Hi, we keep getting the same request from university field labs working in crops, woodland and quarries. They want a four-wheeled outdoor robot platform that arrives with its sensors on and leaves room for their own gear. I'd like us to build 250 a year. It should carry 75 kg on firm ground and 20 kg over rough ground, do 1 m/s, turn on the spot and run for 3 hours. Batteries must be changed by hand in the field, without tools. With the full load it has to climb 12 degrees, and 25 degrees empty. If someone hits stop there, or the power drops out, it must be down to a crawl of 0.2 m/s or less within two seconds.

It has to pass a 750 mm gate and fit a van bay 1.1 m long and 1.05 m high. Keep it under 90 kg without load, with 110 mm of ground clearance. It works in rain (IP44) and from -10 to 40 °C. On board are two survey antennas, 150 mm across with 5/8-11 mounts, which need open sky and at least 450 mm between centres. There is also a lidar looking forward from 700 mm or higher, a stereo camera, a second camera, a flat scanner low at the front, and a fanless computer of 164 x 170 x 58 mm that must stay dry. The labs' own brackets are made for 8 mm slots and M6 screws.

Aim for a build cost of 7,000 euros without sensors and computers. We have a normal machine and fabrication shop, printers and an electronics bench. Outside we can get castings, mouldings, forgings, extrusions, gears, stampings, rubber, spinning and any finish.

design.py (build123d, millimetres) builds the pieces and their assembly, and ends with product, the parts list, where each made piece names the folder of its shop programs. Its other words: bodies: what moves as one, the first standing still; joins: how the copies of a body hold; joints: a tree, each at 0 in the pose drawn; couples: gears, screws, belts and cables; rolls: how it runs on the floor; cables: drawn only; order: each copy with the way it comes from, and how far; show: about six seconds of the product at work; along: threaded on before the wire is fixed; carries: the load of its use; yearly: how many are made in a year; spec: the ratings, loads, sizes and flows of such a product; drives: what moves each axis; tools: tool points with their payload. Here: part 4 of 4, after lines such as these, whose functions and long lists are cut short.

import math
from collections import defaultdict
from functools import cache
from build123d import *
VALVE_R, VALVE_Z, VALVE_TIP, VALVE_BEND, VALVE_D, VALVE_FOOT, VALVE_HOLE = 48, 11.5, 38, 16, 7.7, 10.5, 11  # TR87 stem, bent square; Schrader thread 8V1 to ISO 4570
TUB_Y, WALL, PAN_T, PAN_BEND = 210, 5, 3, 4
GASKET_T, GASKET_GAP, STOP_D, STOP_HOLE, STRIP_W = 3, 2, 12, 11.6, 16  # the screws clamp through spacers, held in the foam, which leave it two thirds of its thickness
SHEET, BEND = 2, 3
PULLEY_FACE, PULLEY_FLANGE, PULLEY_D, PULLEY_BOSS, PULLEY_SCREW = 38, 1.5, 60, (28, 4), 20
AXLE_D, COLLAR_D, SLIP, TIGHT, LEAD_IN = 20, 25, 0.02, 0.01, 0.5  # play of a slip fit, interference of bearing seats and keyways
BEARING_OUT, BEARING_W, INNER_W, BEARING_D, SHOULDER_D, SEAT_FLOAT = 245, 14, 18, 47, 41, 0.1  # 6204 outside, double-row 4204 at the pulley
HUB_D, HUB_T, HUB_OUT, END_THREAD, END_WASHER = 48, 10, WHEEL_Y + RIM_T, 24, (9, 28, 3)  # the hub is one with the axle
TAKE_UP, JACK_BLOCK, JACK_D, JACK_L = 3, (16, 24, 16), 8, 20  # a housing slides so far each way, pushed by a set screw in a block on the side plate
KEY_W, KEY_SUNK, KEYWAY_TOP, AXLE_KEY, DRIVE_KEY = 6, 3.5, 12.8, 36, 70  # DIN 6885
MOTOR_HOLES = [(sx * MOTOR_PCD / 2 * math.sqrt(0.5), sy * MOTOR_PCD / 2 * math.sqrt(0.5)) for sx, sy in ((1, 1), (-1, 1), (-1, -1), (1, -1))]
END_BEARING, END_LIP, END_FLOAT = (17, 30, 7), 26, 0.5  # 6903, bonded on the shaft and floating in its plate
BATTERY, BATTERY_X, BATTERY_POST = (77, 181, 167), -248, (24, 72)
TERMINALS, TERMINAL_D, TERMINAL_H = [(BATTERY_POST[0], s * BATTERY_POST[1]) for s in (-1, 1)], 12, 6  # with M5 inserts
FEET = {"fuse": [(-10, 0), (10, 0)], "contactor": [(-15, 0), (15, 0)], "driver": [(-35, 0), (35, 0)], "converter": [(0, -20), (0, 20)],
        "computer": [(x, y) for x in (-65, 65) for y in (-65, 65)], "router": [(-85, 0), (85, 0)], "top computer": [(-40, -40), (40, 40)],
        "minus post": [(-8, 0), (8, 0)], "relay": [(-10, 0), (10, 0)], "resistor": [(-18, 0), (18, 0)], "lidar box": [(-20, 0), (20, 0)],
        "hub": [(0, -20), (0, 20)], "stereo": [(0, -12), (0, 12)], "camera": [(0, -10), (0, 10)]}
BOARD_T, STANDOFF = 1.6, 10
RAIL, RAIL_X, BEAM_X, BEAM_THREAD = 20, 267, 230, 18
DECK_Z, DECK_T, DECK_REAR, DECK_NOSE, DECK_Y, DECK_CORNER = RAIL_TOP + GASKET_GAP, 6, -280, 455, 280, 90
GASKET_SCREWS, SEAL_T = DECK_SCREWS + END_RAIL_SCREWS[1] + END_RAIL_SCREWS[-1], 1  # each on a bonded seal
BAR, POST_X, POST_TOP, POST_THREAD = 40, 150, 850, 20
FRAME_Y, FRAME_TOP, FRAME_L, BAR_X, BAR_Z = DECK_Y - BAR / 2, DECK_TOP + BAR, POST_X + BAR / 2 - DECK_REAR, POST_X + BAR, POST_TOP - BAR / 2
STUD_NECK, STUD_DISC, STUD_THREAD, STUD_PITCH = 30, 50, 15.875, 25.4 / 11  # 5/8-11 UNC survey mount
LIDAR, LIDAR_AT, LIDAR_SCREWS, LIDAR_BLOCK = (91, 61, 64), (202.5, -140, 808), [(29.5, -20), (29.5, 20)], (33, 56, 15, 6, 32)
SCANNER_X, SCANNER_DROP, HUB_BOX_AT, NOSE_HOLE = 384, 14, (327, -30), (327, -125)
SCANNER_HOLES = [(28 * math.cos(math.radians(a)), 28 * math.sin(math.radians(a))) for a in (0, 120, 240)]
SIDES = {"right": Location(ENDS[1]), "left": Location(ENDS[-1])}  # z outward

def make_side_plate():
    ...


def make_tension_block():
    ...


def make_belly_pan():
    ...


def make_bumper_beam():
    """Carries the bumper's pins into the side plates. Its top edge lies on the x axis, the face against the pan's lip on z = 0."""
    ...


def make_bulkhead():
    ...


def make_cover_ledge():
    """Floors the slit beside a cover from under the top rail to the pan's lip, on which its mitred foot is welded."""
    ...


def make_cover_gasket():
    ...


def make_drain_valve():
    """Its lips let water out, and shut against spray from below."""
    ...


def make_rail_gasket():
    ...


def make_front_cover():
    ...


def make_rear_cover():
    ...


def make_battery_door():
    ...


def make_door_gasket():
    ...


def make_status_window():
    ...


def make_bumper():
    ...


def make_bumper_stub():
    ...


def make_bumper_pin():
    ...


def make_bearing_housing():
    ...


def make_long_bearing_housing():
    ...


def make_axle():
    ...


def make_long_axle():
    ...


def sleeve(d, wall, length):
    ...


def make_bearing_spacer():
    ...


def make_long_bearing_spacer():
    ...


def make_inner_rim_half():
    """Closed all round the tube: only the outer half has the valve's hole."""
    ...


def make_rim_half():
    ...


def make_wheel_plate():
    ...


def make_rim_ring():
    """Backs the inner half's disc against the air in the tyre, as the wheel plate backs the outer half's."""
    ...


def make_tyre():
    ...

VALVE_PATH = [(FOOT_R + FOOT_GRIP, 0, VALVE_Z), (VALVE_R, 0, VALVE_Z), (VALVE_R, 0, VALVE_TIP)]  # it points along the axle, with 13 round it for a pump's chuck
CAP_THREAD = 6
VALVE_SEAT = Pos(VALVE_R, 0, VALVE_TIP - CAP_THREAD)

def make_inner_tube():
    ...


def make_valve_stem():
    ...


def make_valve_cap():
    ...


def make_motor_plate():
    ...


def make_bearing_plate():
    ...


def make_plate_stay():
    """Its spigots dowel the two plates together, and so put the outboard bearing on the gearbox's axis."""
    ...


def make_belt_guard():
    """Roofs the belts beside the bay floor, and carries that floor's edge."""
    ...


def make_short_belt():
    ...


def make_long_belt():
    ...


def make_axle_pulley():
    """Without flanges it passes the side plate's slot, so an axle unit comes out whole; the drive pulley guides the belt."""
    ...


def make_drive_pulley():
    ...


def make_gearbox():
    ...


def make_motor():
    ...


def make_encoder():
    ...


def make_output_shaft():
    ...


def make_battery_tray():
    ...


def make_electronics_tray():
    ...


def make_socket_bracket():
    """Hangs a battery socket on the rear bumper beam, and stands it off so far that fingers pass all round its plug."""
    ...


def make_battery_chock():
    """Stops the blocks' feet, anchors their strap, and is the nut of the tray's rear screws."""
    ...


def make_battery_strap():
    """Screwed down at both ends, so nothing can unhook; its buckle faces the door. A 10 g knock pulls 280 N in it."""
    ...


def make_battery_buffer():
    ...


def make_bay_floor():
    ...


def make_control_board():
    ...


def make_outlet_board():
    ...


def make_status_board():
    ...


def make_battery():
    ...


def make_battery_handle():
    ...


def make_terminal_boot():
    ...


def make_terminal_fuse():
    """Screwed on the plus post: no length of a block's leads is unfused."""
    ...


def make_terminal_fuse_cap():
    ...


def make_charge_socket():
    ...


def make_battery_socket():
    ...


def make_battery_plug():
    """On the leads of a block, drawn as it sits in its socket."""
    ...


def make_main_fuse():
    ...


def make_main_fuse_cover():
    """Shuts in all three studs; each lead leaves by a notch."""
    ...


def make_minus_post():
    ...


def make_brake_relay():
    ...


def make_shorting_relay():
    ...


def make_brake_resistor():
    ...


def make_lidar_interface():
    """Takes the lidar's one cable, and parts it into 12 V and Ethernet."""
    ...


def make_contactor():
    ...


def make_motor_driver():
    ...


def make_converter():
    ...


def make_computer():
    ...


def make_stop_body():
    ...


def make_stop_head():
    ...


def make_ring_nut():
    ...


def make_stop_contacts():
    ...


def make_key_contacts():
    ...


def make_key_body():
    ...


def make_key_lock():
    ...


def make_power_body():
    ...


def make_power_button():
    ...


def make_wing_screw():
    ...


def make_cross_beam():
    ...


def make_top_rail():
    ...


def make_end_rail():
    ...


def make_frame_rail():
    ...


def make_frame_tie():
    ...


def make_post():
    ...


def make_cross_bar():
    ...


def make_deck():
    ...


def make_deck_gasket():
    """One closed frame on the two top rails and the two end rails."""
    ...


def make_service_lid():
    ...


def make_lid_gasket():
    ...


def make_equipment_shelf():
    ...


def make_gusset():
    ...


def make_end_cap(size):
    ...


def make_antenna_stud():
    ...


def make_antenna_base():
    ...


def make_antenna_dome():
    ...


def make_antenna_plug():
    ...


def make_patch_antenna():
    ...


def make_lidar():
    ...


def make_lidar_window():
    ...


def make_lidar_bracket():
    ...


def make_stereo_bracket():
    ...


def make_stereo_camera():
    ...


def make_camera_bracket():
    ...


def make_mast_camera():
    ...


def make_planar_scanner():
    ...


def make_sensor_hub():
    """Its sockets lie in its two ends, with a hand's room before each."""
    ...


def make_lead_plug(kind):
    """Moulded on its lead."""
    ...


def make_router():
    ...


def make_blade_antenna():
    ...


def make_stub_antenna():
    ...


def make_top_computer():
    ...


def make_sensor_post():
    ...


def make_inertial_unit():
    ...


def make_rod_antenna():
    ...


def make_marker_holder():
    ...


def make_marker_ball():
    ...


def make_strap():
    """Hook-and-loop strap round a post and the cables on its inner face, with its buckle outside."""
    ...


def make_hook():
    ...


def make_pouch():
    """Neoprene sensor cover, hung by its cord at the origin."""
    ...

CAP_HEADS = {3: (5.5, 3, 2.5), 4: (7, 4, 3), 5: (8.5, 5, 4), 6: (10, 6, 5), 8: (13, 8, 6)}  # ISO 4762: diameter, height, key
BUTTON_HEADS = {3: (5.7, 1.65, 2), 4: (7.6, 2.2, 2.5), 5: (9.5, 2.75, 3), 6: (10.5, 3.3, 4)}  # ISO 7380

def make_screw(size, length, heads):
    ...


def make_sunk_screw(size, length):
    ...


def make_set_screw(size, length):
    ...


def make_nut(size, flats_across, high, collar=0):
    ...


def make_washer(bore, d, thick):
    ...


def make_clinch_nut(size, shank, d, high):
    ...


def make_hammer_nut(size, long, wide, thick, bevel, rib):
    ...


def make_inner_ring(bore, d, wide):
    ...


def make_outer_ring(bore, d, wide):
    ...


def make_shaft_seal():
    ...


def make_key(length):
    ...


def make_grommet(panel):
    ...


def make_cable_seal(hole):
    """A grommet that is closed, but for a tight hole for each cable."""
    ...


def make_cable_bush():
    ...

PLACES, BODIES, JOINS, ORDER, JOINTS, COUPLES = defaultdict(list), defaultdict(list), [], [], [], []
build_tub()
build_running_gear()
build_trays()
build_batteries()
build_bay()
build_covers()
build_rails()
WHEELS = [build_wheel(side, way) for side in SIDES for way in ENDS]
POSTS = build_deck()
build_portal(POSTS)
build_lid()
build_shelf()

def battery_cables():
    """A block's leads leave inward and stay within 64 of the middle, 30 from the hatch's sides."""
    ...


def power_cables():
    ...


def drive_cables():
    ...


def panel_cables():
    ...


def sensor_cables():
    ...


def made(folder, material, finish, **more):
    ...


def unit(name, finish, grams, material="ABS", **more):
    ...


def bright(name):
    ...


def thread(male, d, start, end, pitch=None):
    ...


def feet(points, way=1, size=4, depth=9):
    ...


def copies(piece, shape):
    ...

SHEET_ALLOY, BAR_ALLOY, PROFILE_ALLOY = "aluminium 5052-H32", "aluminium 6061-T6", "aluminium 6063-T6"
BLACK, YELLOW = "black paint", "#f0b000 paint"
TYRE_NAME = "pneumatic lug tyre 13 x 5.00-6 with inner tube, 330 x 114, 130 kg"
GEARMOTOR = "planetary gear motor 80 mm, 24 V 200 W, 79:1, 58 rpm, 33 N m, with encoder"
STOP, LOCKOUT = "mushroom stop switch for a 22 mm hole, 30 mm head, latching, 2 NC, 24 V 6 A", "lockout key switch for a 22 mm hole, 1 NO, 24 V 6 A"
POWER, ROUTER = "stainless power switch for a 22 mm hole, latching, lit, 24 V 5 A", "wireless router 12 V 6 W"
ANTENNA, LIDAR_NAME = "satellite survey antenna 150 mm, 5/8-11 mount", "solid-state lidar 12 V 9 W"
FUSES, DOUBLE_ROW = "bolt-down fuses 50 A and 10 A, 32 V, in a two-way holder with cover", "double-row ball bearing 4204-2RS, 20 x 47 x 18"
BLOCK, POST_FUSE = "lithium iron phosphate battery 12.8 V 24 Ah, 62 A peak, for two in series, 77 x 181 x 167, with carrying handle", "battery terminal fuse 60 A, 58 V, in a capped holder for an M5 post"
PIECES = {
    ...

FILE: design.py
    "Bay floor": made("bay_floor", SHEET_ALLOY, "aluminium"),
    "Control board": made("control_board", "FR4", "green"),
    "Outlet board": made("outlet_board", "FR4", "green"),
    "Status board": made("status_board", "FR4", "green"),
    "Cross beam": made("cross_beam", PROFILE_ALLOY, "aluminium"),
    "Top rail": made("top_rail", PROFILE_ALLOY, "aluminium"),
    "End rail": made("end_rail", PROFILE_ALLOY, "aluminium"),
    "Frame rail": made("frame_rail", PROFILE_ALLOY, "aluminium"),
    "Frame tie": made("frame_tie", PROFILE_ALLOY, "aluminium"),
    "Post": made("post", PROFILE_ALLOY, "aluminium"),
    "Cross bar": made("cross_bar", PROFILE_ALLOY, "aluminium"),
    "Deck": made("deck", BAR_ALLOY, BLACK),
    "Service lid": made("service_lid", SHEET_ALLOY, BLACK),
    "Equipment shelf": made("equipment_shelf", SHEET_ALLOY, "aluminium"),
    "Antenna stud": made("antenna_stud", "alloy steel 42CrMo4", "zinc steel", threads=[thread(True, 6, (0, 0, -10), (0, 0, -2)), thread(True, STUD_THREAD, (0, 0, 22.2), (0, 0, 33), STUD_PITCH)]),
    "Lidar bracket": made("lidar_bracket", "PA12", "black plastic"),
    "Stereo bracket": made("stereo_bracket", SHEET_ALLOY, "aluminium"),
    "Camera bracket": made("camera_bracket", SHEET_ALLOY, BLACK),
    "Sensor post": made("sensor_post", BAR_ALLOY, "#7a4636 anodised aluminium"),
    "Marker holder": made("marker_holder", "PA12", "black plastic"),
    "Tyre": unit(TYRE_NAME, "black rubber", 1500, "rubber"),
    "Inner tube": unit(TYRE_NAME, "black rubber", 205, "butyl rubber", flexible=True),
    "Valve stem": unit(TYRE_NAME, "brass", 15, "brass", threads=[thread(True, VALVE_D, VALVE_SEAT.position, VALVE_PATH[2], 25.4 / 32)]),
    "Valve cap": unit(TYRE_NAME, "black plastic", 1, "PP", threads=[thread(False, VALVE_D, (0, 0, 0), (0, 0, CAP_THREAD), 25.4 / 32)]),
    "Gearbox": unit(GEARMOTOR, "steel", 1700, "steel", threads=feet(MOTOR_HOLES, -1, 6, 14)),
    "Motor": unit(GEARMOTOR, "black paint", 1500, "steel"),
    "Encoder": unit(GEARMOTOR, "black plastic", 50),
    "Output shaft": unit(GEARMOTOR, "steel", 310, "steel C45"),
    "Axle pulley": unit("timing pulley 8M, 22 teeth, 36 mm belt, no flanges, bore 20, keyway, hard anodised", "aluminium", 190, "aluminium 7075"),
    "Drive pulley": unit("double timing pulley 8M, 22 teeth, two 36 mm belts, bore 20, keyway, hard anodised", "aluminium", 415, "aluminium 7075",
                         threads=[thread(False, 5, (KEYWAY_TOP, 0, PULLEY_SCREW), (23, 0, PULLEY_SCREW))]),
    "Short belt": unit("polyurethane timing belt round-tooth 8 mm, steel cord, 4 kN working pull, 36 wide, endless, 576 long, 72 teeth", "black rubber", 125, "TPU", flexible=True),
    "Long belt": unit("polyurethane timing belt round-tooth 8 mm, steel cord, 4 kN working pull, 36 wide, endless, 800 long, 100 teeth", "black rubber", 175, "TPU", flexible=True),
    "Battery": unit(BLOCK, "dark grey plastic", 2800,
                    threads=[thread(False, 5, (x, y, BATTERY[2] + TERMINAL_H), (x, y, BATTERY[2] + TERMINAL_H - 9)) for x, y in TERMINALS]),
    "Battery handle": unit(BLOCK, "black plastic", 7, "PP"),
    "Battery strap": unit("polyester tie-down strap 25 mm, 2.5 kN, with cam buckle and bolt-on ends", "black fabric", 60, "fabric", flexible=True),
    "Battery socket": unit("two-pole battery socket 50 A, keyed, with shrouded contacts", "grey plastic", 30, "PC"),
    "Battery plug": unit("two-pole battery plug 50 A, keyed, with shrouded contacts and T-handle", "grey plastic", 38, "PC"),
    "Terminal fuse": unit(POST_FUSE, "red plastic", 40, "PA6"),
    "Terminal fuse cap": unit(POST_FUSE, "red plastic", 0.3, "PA6"),
    "Terminal boot": unit("insulating boot for a 12 mm battery post", "black rubber", 2, "rubber", flexible=True),
    "Charge socket": unit("two-pole charge socket 50 A, with shrouded contacts", "red plastic", 30, "PC"),
    "Main fuse": unit(FUSES, "black plastic", 80, "PA6", threads=feet(FEET["fuse"])),
    "Main fuse cover": unit(FUSES, "black plastic", 11, "PA6"),
    "Minus post": unit("insulated terminal post 100 A", "black plastic", 25, "PA6", threads=feet(FEET["minus post"])),
    "Brake relay": unit("changeover relay 60 A, normally closed contact 40 A, coil 24 V 1.8 W", "black plastic", 45, "PA6", threads=feet(FEET["relay"])),
    "Shorting relay": unit("off-delay relay 1 s without auxiliary supply, normally closed contact 40 A, coil 24 V 1 W", "black plastic", 45, "PA6", threads=feet(FEET["relay"])),
    "Brake resistor": unit("aluminium-housed resistor 0.47 ohm, 50 W rating", "gold anodised aluminium", 35, "aluminium", threads=feet(FEET["resistor"])),
    "Lidar interface": unit("lidar interface box, 12 V inlet and Ethernet", "dark grey paint", 70, "aluminium", threads=feet(FEET["lidar box"])),
    "Contactor": unit("DC contactor 80 A, coil 24 V 4 W", "black plastic", 190, "PA6", threads=feet(FEET["contactor"])),
    "Motor driver": unit("brushed motor driver 24 V, 25 A, 50 A peak, current output", "black anodised aluminium", 200, "aluminium", threads=feet(FEET["driver"])),
    "Converter 12 V": unit("DC converter 24 V to 12 V 5 A", "aluminium", 160, "aluminium", threads=feet(FEET["converter"])),
    "Converter 5 V": unit("DC converter 24 V to 5 V 5 A", "aluminium", 160, "aluminium", threads=feet(FEET["converter"])),
    "Computer": unit("fanless computer 12 V 30 W with satellite receiver, on rubber mounts", "dark grey paint", 1300, "aluminium", threads=feet(FEET["computer"])),
    "Stop button body": unit(STOP, "black plastic", 14, "PA6", threads=[thread(True, 22, (0, 0, -13), (0, 0, -0.5), 1.5)]),
    "Stop button head": unit(STOP, "red plastic", 9, "PA6"),
    "Stop button nut": unit(STOP, "grey plastic", 4, "PA6", threads=[thread(False, 22, (0, 0, -5), (0, 0, 0), 1.5)]),
    "Stop button contacts": unit(STOP, "grey plastic", 28, "PA6"),
    "Key switch body": unit(LOCKOUT, "chrome", 12, "PA6", threads=[thread(True, 22, (0, 0, -2), (0, 0, -16), 1.5)]),
    "Key switch lock": unit(LOCKOUT, "chrome", 24, "zinc alloy"),
    "Key switch nut": unit(LOCKOUT, "grey plastic", 3, "PA6", threads=[thread(False, 22, (0, 0, -5), (0, 0, 0), 1.5)]),
    "Key switch contacts": unit(LOCKOUT, "grey plastic", 20, "PA6"),
    "Power button body": unit(POWER, "stainless steel", 29, "stainless steel 304", threads=[thread(True, 22, (0, 0, 0), (0, 0, -16), 1)]),
    "Power button cap": unit(POWER, "stainless steel", 5, "stainless steel 304"),
    "Power button nut": unit(POWER, "nickel", 5, "brass", threads=[thread(False, 22, (0, 0, -5), (0, 0, 0), 1)]),
    "Wing screw": unit("wing knob with M6 x 12 stud", "black plastic", 14, "PA6", threads=[thread(True, 6, (0, 0, 0), (0, 0, -12))]),
    "Gusset": unit("die-cast corner bracket 40 x 40 for slot 8", "aluminium", 45, "aluminium A380"),
    "End cap": unit("end cap for profile 40 x 40", "black plastic", 5, "PA6"),
    "Rail cap": unit("end cap for profile 20 x 20", "black plastic", 1, "PA6"),
    "Antenna base": unit(ANTENNA, "#4a4e58 paint", 250, "aluminium", threads=[thread(False, STUD_THREAD, (0, 0, 0), (0, 0, 18), STUD_PITCH)]),
    "Antenna dome": unit(ANTENNA, "white plastic", 100, "ASA"),
    "Antenna plug": unit(ANTENNA, "nickel", 20, "brass"),
    "Patch antenna": unit("satellite patch antenna with M8 stud", "black plastic", 50, threads=[thread(True, 8, (0, 0, 0), (0, 0, -14))]),
    "Lidar": unit(LIDAR_NAME, "aluminium", 490, "aluminium", threads=feet(LIDAR_SCREWS, -1)),
    "Lidar window": unit(LIDAR_NAME, "#1c2c28 plastic", 8, "glass"),
    "Stereo camera": unit("USB stereo camera 5 V 2 W", "black paint", 170, "aluminium", threads=feet(FEET["stereo"])),
    "Mast camera": unit("USB multispectral camera 5 V 4 W", "black plastic", 220, threads=feet(FEET["camera"])),
    "Planar scanner": unit("planar laser scanner 5 V 2 W", "black plastic", 190, threads=feet(SCANNER_HOLES, -1)),
    "Sensor hub": unit("USB hub 5 V, sealed", "dark grey paint", 70, threads=feet(FEET["hub"], -1)),
    "USB-A plug": unit("USB plug, USB-A, moulded on its cable, 2 A", "black plastic", 9, "PVC"),
    "USB-C plug": unit("USB plug, USB-C, moulded on its cable, 3 A", "black plastic", 4, "PVC"),
    "DC plug": unit("DC plug 5.5 x 2.1, moulded on its cable, 5 A", "red plastic", 5, "PVC"),
    "Router": unit(ROUTER, "white plastic", 330, threads=feet(FEET["router"])),
    "Blade antenna": unit(ROUTER, "grey plastic", 20),
    "Stub antenna": unit(ROUTER, "grey plastic", 5),
    "Top computer": unit("embedded computer 24 V 15 W", "black paint", 630, "aluminium", threads=feet(FEET["top computer"])),
    "Inertial unit": unit("inertial sensor module 5 V", "#4a4238 plastic", 20),
    "Rod antenna": unit("rod antenna with M6 bulkhead socket", "black plastic", 25, threads=[thread(True, 6, (0, 0, 0), (0, 0, -10))]),
    "Marker ball": unit("reflective marker ball 21 mm", "light grey plastic", 4),
    "Cable strap": unit("hook-and-loop strap 25 mm with buckle", "black fabric", 8, "fabric", flexible=True),
    "Hook": unit("shouldered screw hook M6", "zinc steel", 18, "steel", threads=[thread(True, 6, (0, 0, 0), (10, 0, 0))]),
    "Pouch": unit("neoprene lens pouch with cord", "#1d2228 fabric", 45, "foam"),
    "Bulkhead grommet": unit(f"open cable grommet, hole 30, bore 24, groove {PAN_T}", "black rubber", 4, "rubber", flexible=True),
    "Shelf grommet": unit(f"open cable grommet, hole 30, bore 24, groove {SHEET}", "black rubber", 4, "rubber", flexible=True),
    "Mast cable seal": unit("split membrane grommet, hole 30, groove 6, pierced for 7 cables", "black rubber", 6, "rubber", flexible=True),
    "Shelf cable seal": unit("split membrane grommet, hole 30, groove 6, pierced for 3 cables", "black rubber", 6, "rubber", flexible=True),
    "Cable bush": unit("push-in cable bush, hole 28, bore 25", "black plastic", 1.5, "PA6"),
    "Drain valve": unit("snap-in duckbill drain valve, hole 8, groove 3", "black rubber", 0.3, "rubber EPDM", flexible=True),
    "Bearing 6204 inner ring": {"bought": "BEARING 6204"},
    "Bearing 6204 outer ring": {"bought": "BEARING 6204"},
    "Bearing 4204 inner ring": unit(DOUBLE_ROW, "steel", 45, "bearing steel 100Cr6"),
    "Bearing 4204 outer ring": unit(DOUBLE_ROW, "steel", 95, "bearing steel 100Cr6"),
    "Bearing 6903 inner ring": {"bought": "BEARING 6903"},
    "Bearing 6903 outer ring": {"bought": "BEARING 6903"},
    "Shaft seal": unit("rotary shaft seal 25 x 47 x 7, type AS, nbr", "black rubber", 16, "rubber"),
    "End washer": unit("large washer DIN 440 R, 9 x 28 x 3", "zinc steel", 13, "steel"),
    "Key 6x6x70": unit("parallel key DIN6885 A 6 x 6 x 70, steel C45", "bright steel", 19.4, "steel C45"),
    "Key 6x6x36": unit("parallel key DIN6885 A 6 x 6 x 36, steel C45", "bright steel", 9.8, "steel C45"),
    "Slot nut M5": unit("hammer nut for profile 20, slot 6, M5, steel", "zinc steel", 1, "mild steel", threads=[thread(False, 5, (0, 0, 1.3), (0, 0, -3.1))]),
    "Slot nut M6": unit("hammer nut for profile 40, slot 8, M6, steel", "zinc steel", 5, "mild steel", threads=[thread(False, 6, (0, 0, 2.2), (0, 0, -5))]),
    "Scanner spacer": unit("aluminium spacer 8 x 4.2 x 14", "black anodised aluminium", 1.4, "aluminium"),
    "Gasket spacer": unit("aluminium spacer washer 12 x 6.4 x 2", "aluminium", 0.4, "aluminium"),
    "Sunk screw M5x8": unit("countersunk socket screw DIN 7991 M5 x 8", "zinc steel", 1.7, "steel", threads=[thread(True, 5, (0, 0, -2.5), (0, 0, -7.7))]),
    "Sunk screw M5x12": unit("countersunk socket screw DIN 7991 M5 x 12", "zinc steel", 2.2, "steel", threads=[thread(True, 5, (0, 0, -2.5), (0, 0, -11.7))]),
    "Sunk screw M5x16": unit("countersunk socket screw DIN 7991 M5 x 16", "zinc steel", 2.8, "steel", threads=[thread(True, 5, (0, 0, -2.5), (0, 0, -15.7))]),
    "Large washer M6": unit("large washer ISO 7093 M6", "zinc steel", 2.8, "steel"),
    "Bonded seal M5": unit("bonded seal M5, 5.7 x 10 x 1, nitrile", "zinc steel", 0.3, "steel"),
    "Bonded seal M6": unit("bonded seal M6, 6.7 x 11 x 1, nitrile", "zinc steel", 0.4, "steel"),
    "Washer M6": {"bought": "ISO7089 M6"},
    "Washer M4": {"bought": "ISO7089 M4"},
    "Washer M5": {"bought": "ISO7089 M5"},
    "Washer M8": {"bought": "ISO7089 M8"},
    "Clinch nut M5": {"bought": "CLINCH M5"},
    "Clinch nut M6": {"bought": "CLINCH M6"},

    "Clinch standoff M3": {"bought": "STANDOFF M3x10"},
    "Lock nut M5": {"bought": "ISO7040 M5"},
    "Lock nut M4": {"bought": "ISO10511 M4"},
    "Lock nut M3": {"bought": "ISO10511 M3"},
    "Nut M6": {"bought": "ISO4032 M6"},
    "Button screw M3x6": bright("ISO7380 M3x6"),
    "Button screw M3x25": bright("ISO7380 M3x25"),
    "Button screw M4x10": bright("ISO7380 M4x10"),
    "Button screw M4x12": bright("ISO7380 M4x12"),
    "Button screw M4x16": bright("ISO7380 M4x16"),
    "Button screw M4x25": bright("ISO7380 M4x25"),
    "Button screw M5x10": bright("ISO7380 M5x10"),
    "Button screw M5x12": bright("ISO7380 M5x12"),
    "Button screw M5x14": bright("ISO7380 M5x14"),
    "Button screw M5x20": bright("ISO7380 M5x20"),
    "Button screw M6x12": bright("ISO7380 M6x12"),
    "Button screw M6x16": bright("ISO7380 M6x16"),
    "Button screw M6x20": bright("ISO7380 M6x20"),
    "Cap screw M4x22": bright("ISO4762 M4x22"),
    "Cap screw M5x18": bright("ISO4762 M5x18"),
    "Cap screw M5x22": bright("ISO4762 M5x22"),
    "Cap screw M6x16": bright("ISO4762 M6x16"),
    "Cap screw M6x25": bright("ISO4762 M6x25"),
    "Cap screw M8x25": bright("ISO4762 M8x25"),
    "Cap screw M8x45": bright("ISO4762 M8x45"),
    "Set screw M5x8": {"bought": "ISO4026 M5x8"},
    "Set screw M6x16": {"bought": "ISO4026 M6x16"},
    "Set screw M8x20": {"bought": "ISO4026 M8x20"},
}

if __name__ == "__main__":
    assembly = Compound(children=[
        *copies("Belly pan", make_belly_pan()),  # Belly pan
        *copies("Side plate", make_side_plate()),  # Side plate
        *copies("Bulkhead", make_bulkhead()),  # Bulkhead
        *copies("Cover ledge", make_cover_ledge()),  # Cover ledge
        *copies("Tension block", make_tension_block()),  # Tension block
        *copies("Bumper beam", make_bumper_beam()),  # Bumper beam
        *copies("Front cover", make_front_cover()),  # Front cover
        *copies("Rear cover", make_rear_cover()),  # Rear cover
        *copies("Battery door", make_battery_door()),  # Battery door
        *copies("Cover gasket", make_cover_gasket()),  # Cover gasket
        *copies("Rail gasket", make_rail_gasket()),  # Rail gasket
        *copies("Door gasket", make_door_gasket()),  # Door gasket
        *copies("Lid gasket", make_lid_gasket()),  # Lid gasket
        *copies("Deck gasket", make_deck_gasket()),  # Deck gasket
        *copies("Battery buffer", make_battery_buffer()),  # Battery buffer
        *copies("Status window", make_status_window()),  # Status window
        *copies("Bumper", make_bumper()),  # Bumper
        *copies("Bumper stub", make_bumper_stub()),  # Bumper stub
        *copies("Bumper pin", make_bumper_pin()),  # Bumper pin
        *copies("Bearing housing", make_bearing_housing()),  # Bearing housing
        *copies("Long bearing housing", make_long_bearing_housing()),  # Long bearing housing
        *copies("Axle", make_axle()),  # Axle
        *copies("Long axle", make_long_axle()),  # Long axle
        *copies("Bearing spacer", make_bearing_spacer()),  # Bearing spacer
        *copies("Long bearing spacer", make_long_bearing_spacer()),  # Long bearing spacer
        *copies("Rim half", make_rim_half()),  # Rim half
        *copies("Inner rim half", make_inner_rim_half()),  # Inner rim half
        *copies("Wheel plate", make_wheel_plate()),  # Wheel plate
        *copies("Rim ring", make_rim_ring()),  # Rim ring
        *copies("Motor plate", make_motor_plate()),  # Motor plate
        *copies("Bearing plate", make_bearing_plate()),  # Bearing plate
        *copies("Plate stay", make_plate_stay()),  # Plate stay
        *copies("Belt guard", make_belt_guard()),  # Belt guard
        *copies("Battery tray", make_battery_tray()),  # Battery tray
        *copies("Electronics tray", make_electronics_tray()),  # Electronics tray
        *copies("Socket bracket", make_socket_bracket()),  # Socket bracket
        *copies("Battery chock", make_battery_chock()),  # Battery chock
        *copies("Bay floor", make_bay_floor()),  # Bay floor
        *copies("Control board", make_control_board()),  # Control board
        *copies("Outlet board", make_outlet_board()),  # Outlet board
        *copies("Status board", make_status_board()),  # Status board
        *copies("Cross beam", make_cross_beam()),  # Cross beam
        *copies("Top rail", make_top_rail()),  # Top rail
        *copies("End rail", make_end_rail()),  # End rail
        *copies("Frame rail", make_frame_rail()),  # Frame rail
        *copies("Frame tie", make_frame_tie()),  # Frame tie
        *copies("Post", make_post()),  # Post
        *copies("Cross bar", make_cross_bar()),  # Cross bar
        *copies("Deck", make_deck()),  # Deck
        *copies("Service lid", make_service_lid()),  # Service lid
        *copies("Equipment shelf", make_equipment_shelf()),  # Equipment shelf
        *copies("Antenna stud", make_antenna_stud()),  # Antenna stud
        *copies("Lidar bracket", make_lidar_bracket()),  # Lidar bracket
        *copies("Stereo bracket", make_stereo_bracket()),  # Stereo bracket
        *copies("Camera bracket", make_camera_bracket()),  # Camera bracket
        *copies("Sensor post", make_sensor_post()),  # Sensor post
        *copies("Marker holder", make_marker_holder()),  # Marker holder
        *copies("Tyre", make_tyre()),  # Tyre
        *copies("Inner tube", make_inner_tube()),  # Inner tube
        *copies("Valve stem", make_valve_stem()),  # Valve stem
        *copies("Valve cap", make_valve_cap()),  # Valve cap
        *copies("Gearbox", make_gearbox()),  # Gearbox
        *copies("Motor", make_motor()),  # Motor
        *copies("Encoder", make_encoder()),  # Encoder
        *copies("Output shaft", make_output_shaft()),  # Output shaft
        *copies("Axle pulley", make_axle_pulley()),  # Axle pulley
        *copies("Drive pulley", make_drive_pulley()),  # Drive pulley
        *copies("Short belt", make_short_belt()),  # Short belt
        *copies("Long belt", make_long_belt()),  # Long belt
        *copies("Battery", make_battery()),  # Battery
        *copies("Battery handle", make_battery_handle()),  # Battery handle
        *copies("Battery strap", make_battery_strap()),  # Battery strap
        *copies("Battery socket", make_battery_socket()),  # Battery socket
        *copies("Battery plug", make_battery_plug()),  # Battery plug
        *copies("Terminal fuse", make_terminal_fuse()),  # Terminal fuse
        *copies("Terminal fuse cap", make_terminal_fuse_cap()),  # Terminal fuse cap
        *copies("Terminal boot", make_terminal_boot()),  # Terminal boot
        *copies("Charge socket", make_charge_socket()),  # Charge socket
        *copies("Main fuse", make_main_fuse()),  # Main fuse
        *copies("Main fuse cover", make_main_fuse_cover()),  # Main fuse cover
        *copies("Minus post", make_minus_post()),  # Minus post
        *copies("Brake relay", make_brake_relay()),  # Brake relay
        *copies("Shorting relay", make_shorting_relay()),  # Shorting relay
        *copies("Brake resistor", make_brake_resistor()),  # Brake resistor
        *copies("Lidar interface", make_lidar_interface()),  # Lidar interface
        *copies("Contactor", make_contactor()),  # Contactor
        *copies("Motor driver", make_motor_driver()),  # Motor driver
        *copies("Converter 12 V", make_converter()),  # Converter 12 V
        *copies("Converter 5 V", make_converter()),  # Converter 5 V
        *copies("Computer", make_computer()),  # Computer
        *copies("Stop button body", make_stop_body()),  # Stop button body
        *copies("Stop button head", make_stop_head()),  # Stop button head
        *copies("Stop button nut", make_ring_nut()),  # Stop button nut
        *copies("Stop button contacts", make_stop_contacts()),  # Stop button contacts
        *copies("Key switch body", make_key_body()),  # Key switch body
        *copies("Key switch lock", make_key_lock()),  # Key switch lock
        *copies("Key switch nut", make_ring_nut()),  # Key switch nut
        *copies("Key switch contacts", make_key_contacts()),  # Key switch contacts
        *copies("Power button body", make_power_body()),  # Power button body
        *copies("Power button cap", make_power_button()),  # Power button cap
        *copies("Power button nut", make_ring_nut()),  # Power button nut
        *copies("Wing screw", make_wing_screw()),  # Wing screw
        *copies("Gusset", make_gusset()),  # Gusset
        *copies("End cap", make_end_cap(BAR)),  # End cap
        *copies("Rail cap", make_end_cap(RAIL)),  # Rail cap
        *copies("Antenna base", make_antenna_base()),  # Antenna base
        *copies("Antenna dome", make_antenna_dome()),  # Antenna dome
        *copies("Antenna plug", make_antenna_plug()),  # Antenna plug
        *copies("Patch antenna", make_patch_antenna()),  # Patch antenna
        *copies("Lidar", make_lidar()),  # Lidar
        *copies("Lidar window", make_lidar_window()),  # Lidar window
        *copies("Stereo camera", make_stereo_camera()),  # Stereo camera
        *copies("Mast camera", make_mast_camera()),  # Mast camera
        *copies("Planar scanner", make_planar_scanner()),  # Planar scanner
        *copies("Sensor hub", make_sensor_hub()),  # Sensor hub
        *copies("USB-A plug", make_lead_plug("USB-A plug")),  # USB-A plug
        *copies("USB-C plug", make_lead_plug("USB-C plug")),  # USB-C plug
        *copies("DC plug", make_lead_plug("DC plug")),  # DC plug
        *copies("Router", make_router()),  # Router
        *copies("Blade antenna", make_blade_antenna()),  # Blade antenna
        *copies("Stub antenna", make_stub_antenna()),  # Stub antenna
        *copies("Top computer", make_top_computer()),  # Top computer
        *copies("Inertial unit", make_inertial_unit()),  # Inertial unit
        *copies("Rod antenna", make_rod_antenna()),  # Rod antenna
        *copies("Marker ball", make_marker_ball()),  # Marker ball
        *copies("Cable strap", make_strap()),  # Cable strap
        *copies("Hook", make_hook()),  # Hook
        *copies("Pouch", make_pouch()),  # Pouch
        *copies("Bulkhead grommet", make_grommet(PAN_T)),  # Bulkhead grommet
        *copies("Shelf grommet", make_grommet(SHEET)),  # Shelf grommet
        *copies("Mast cable seal", make_cable_seal(0)),  # Mast cable seal
        *copies("Shelf cable seal", make_cable_seal(1)),  # Shelf cable seal
        *copies("Cable bush", make_cable_bush()),  # Cable bush
        *copies("Drain valve", make_drain_valve()),  # Drain valve
        *copies("Bearing 6204 inner ring", make_inner_ring(AXLE_D, BEARING_D, BEARING_W)),  # Bearing 6204 inner ring
        *copies("Bearing 6204 outer ring", make_outer_ring(AXLE_D, BEARING_D, BEARING_W)),  # Bearing 6204 outer ring
        *copies("Bearing 4204 inner ring", make_inner_ring(AXLE_D, BEARING_D, INNER_W)),  # Bearing 4204 inner ring
        *copies("Bearing 4204 outer ring", make_outer_ring(AXLE_D, BEARING_D, INNER_W)),  # Bearing 4204 outer ring
        *copies("Bearing 6903 inner ring", make_inner_ring(*END_BEARING)),  # Bearing 6903 inner ring
        *copies("Bearing 6903 outer ring", make_outer_ring(*END_BEARING)),  # Bearing 6903 outer ring
        *copies("Shaft seal", make_shaft_seal()),  # Shaft seal
        *copies("End washer", make_washer(*END_WASHER)),  # End washer
        *copies("Key 6x6x70", make_key(DRIVE_KEY)),  # Key 6x6x70
        *copies("Key 6x6x36", make_key(AXLE_KEY)),  # Key 6x6x36
        *copies("Slot nut M5", make_hammer_nut(5, 10, 5.8, 3.1, 1, 1.3)),  # Slot nut M5
        *copies("Slot nut M6", make_hammer_nut(6, 19, 7.8, 5, 2.5, 2.2)),  # Slot nut M6
        *copies("Scanner spacer", sleeve(8, 1.9, SCANNER_DROP)),  # Scanner spacer
        *copies("Gasket spacer", make_washer(6.4, STOP_D, GASKET_GAP)),  # Gasket spacer
        *copies("Sunk screw M5x8", make_sunk_screw(5, 8)),  # Sunk screw M5x8
        *copies("Sunk screw M5x12", make_sunk_screw(5, 12)),  # Sunk screw M5x12
        *copies("Sunk screw M5x16", make_sunk_screw(5, 16)),  # Sunk screw M5x16
        *copies("Large washer M6", make_washer(6.4, 18, 1.6)),  # Large washer M6
        *copies("Bonded seal M5", make_washer(5.7, 10, SEAL_T)),  # Bonded seal M5
        *copies("Bonded seal M6", make_washer(6.7, 11, SEAL_T)),  # Bonded seal M6
        *copies("Washer M6", make_washer(6.4, 12, 1.6)),  # Washer M6
        *copies("Washer M4", make_washer(4.3, 9, 0.8)),  # Washer M4
        *copies("Washer M5", make_washer(5.3, 10, 1)),  # Washer M5
        *copies("Washer M8", make_washer(8.4, 16, 1.6)),  # Washer M8
        *copies("Clinch nut M5", make_clinch_nut(5, 6.4, 8.7, 2)),  # Clinch nut M5
        *copies("Clinch nut M6", make_clinch_nut(6, 8.7, 11, 4)),  # Clinch nut M6
        *copies("Clinch standoff M3", sleeve(4.2, 0.6, STANDOFF)),  # Clinch standoff M3
        *copies("Lock nut M5", make_nut(5, 8, 4.7, 1.5)),  # Lock nut M5
        *copies("Lock nut M4", make_nut(4, 7, 3.2, 1.8)),  # Lock nut M4
        *copies("Lock nut M3", make_nut(3, 5.5, 2.4, 1.6)),  # Lock nut M3
        *copies("Nut M6", make_nut(6, 10, 5.2)),  # Nut M6
        *copies("Button screw M3x6", make_screw(3, 6, BUTTON_HEADS)),  # Button screw M3x6
        *copies("Button screw M3x25", make_screw(3, 25, BUTTON_HEADS)),  # Button screw M3x25
        *copies("Button screw M4x10", make_screw(4, 10, BUTTON_HEADS)),  # Button screw M4x10
        *copies("Button screw M4x12", make_screw(4, 12, BUTTON_HEADS)),  # Button screw M4x12
        *copies("Button screw M4x16", make_screw(4, 16, BUTTON_HEADS)),  # Button screw M4x16
        *copies("Button screw M4x25", make_screw(4, 25, BUTTON_HEADS)),  # Button screw M4x25
        *copies("Button screw M5x10", make_screw(5, 10, BUTTON_HEADS)),  # Button screw M5x10
        *copies("Button screw M5x12", make_screw(5, 12, BUTTON_HEADS)),  # Button screw M5x12
        *copies("Button screw M5x14", make_screw(5, 14, BUTTON_HEADS)),  # Button screw M5x14
        *copies("Button screw M5x20", make_screw(5, 20, BUTTON_HEADS)),  # Button screw M5x20
        *copies("Button screw M6x12", make_screw(6, 12, BUTTON_HEADS)),  # Button screw M6x12
        *copies("Button screw M6x16", make_screw(6, 16, BUTTON_HEADS)),  # Button screw M6x16
        *copies("Button screw M6x20", make_screw(6, 20, BUTTON_HEADS)),  # Button screw M6x20
        *copies("Cap screw M4x22", make_screw(4, 22, CAP_HEADS)),  # Cap screw M4x22
        *copies("Cap screw M5x18", make_screw(5, 18, CAP_HEADS)),  # Cap screw M5x18
        *copies("Cap screw M5x22", make_screw(5, 22, CAP_HEADS)),  # Cap screw M5x22
        *copies("Cap screw M6x16", make_screw(6, 16, CAP_HEADS)),  # Cap screw M6x16
        *copies("Cap screw M6x25", make_screw(6, 25, CAP_HEADS)),  # Cap screw M6x25
        *copies("Cap screw M8x25", make_screw(8, 25, CAP_HEADS)),  # Cap screw M8x25
        *copies("Cap screw M8x45", make_screw(8, 45, CAP_HEADS)),  # Cap screw M8x45
        *copies("Set screw M5x8", make_set_screw(5, 8)),  # Set screw M5x8
        *copies("Set screw M6x16", make_set_screw(6, 16)),  # Set screw M6x16
        *copies("Set screw M8x20", make_set_screw(JACK_D, JACK_L)),  # Set screw M8x20
    ])

product = {
    "name": "Four-wheeled outdoor robot with sensor portal",
    "yearly": 250,
    "pieces": PIECES,
    "bodies": {"frame": [], **BODIES},
    "joins": JOINS,
    "joints": JOINTS,
    "couples": COUPLES,
    "drives": [{"joint": f"{side} drive", "by": [f"Gearbox-{k}", f"Output shaft-{k}"], "rated": 33, "peak": 80, "speed": 348} for k, side in enumerate(SIDES, 1)],
    "rolls": {"along": [1, 0, 0], "wheels": WHEELS, "driven_by": "rear right wheel"},  # all four wheels drive, and the sides' difference in speed steers
    # A load is bolted, on risers, into the free upper slots of the two frame rails
    "tools": [{"on": "Frame rail-1", "at": [DECK_REAR + FRAME_L / 2, 0, FRAME_TOP + 70], "payload_kg": 75}],
    "carries": [{"on": ["Frame rail-1", "Frame rail-2"], "newtons": 736}],
    "cables": battery_cables() + power_cables() + drive_cables() + panel_cables() + sensor_cables(),
    "order": ORDER,
    "show": [{"move": {"left drive": turn, "right drive": turn}, "seconds": seconds} for turn, seconds in ((360, 2), (-120, 2.5), (0, 1.5))],
    # The mass is the sum of the pieces, an estimate until one is weighed
    "spec": {"size": [990, 670, 930], "grams": 71000, "volts": 24, "watts": 160, "ip": 44, "run_hours": 3,
             "loads": [{"joint": f"{side} drive", "newton_metres": 80} for side in SIDES]},
}
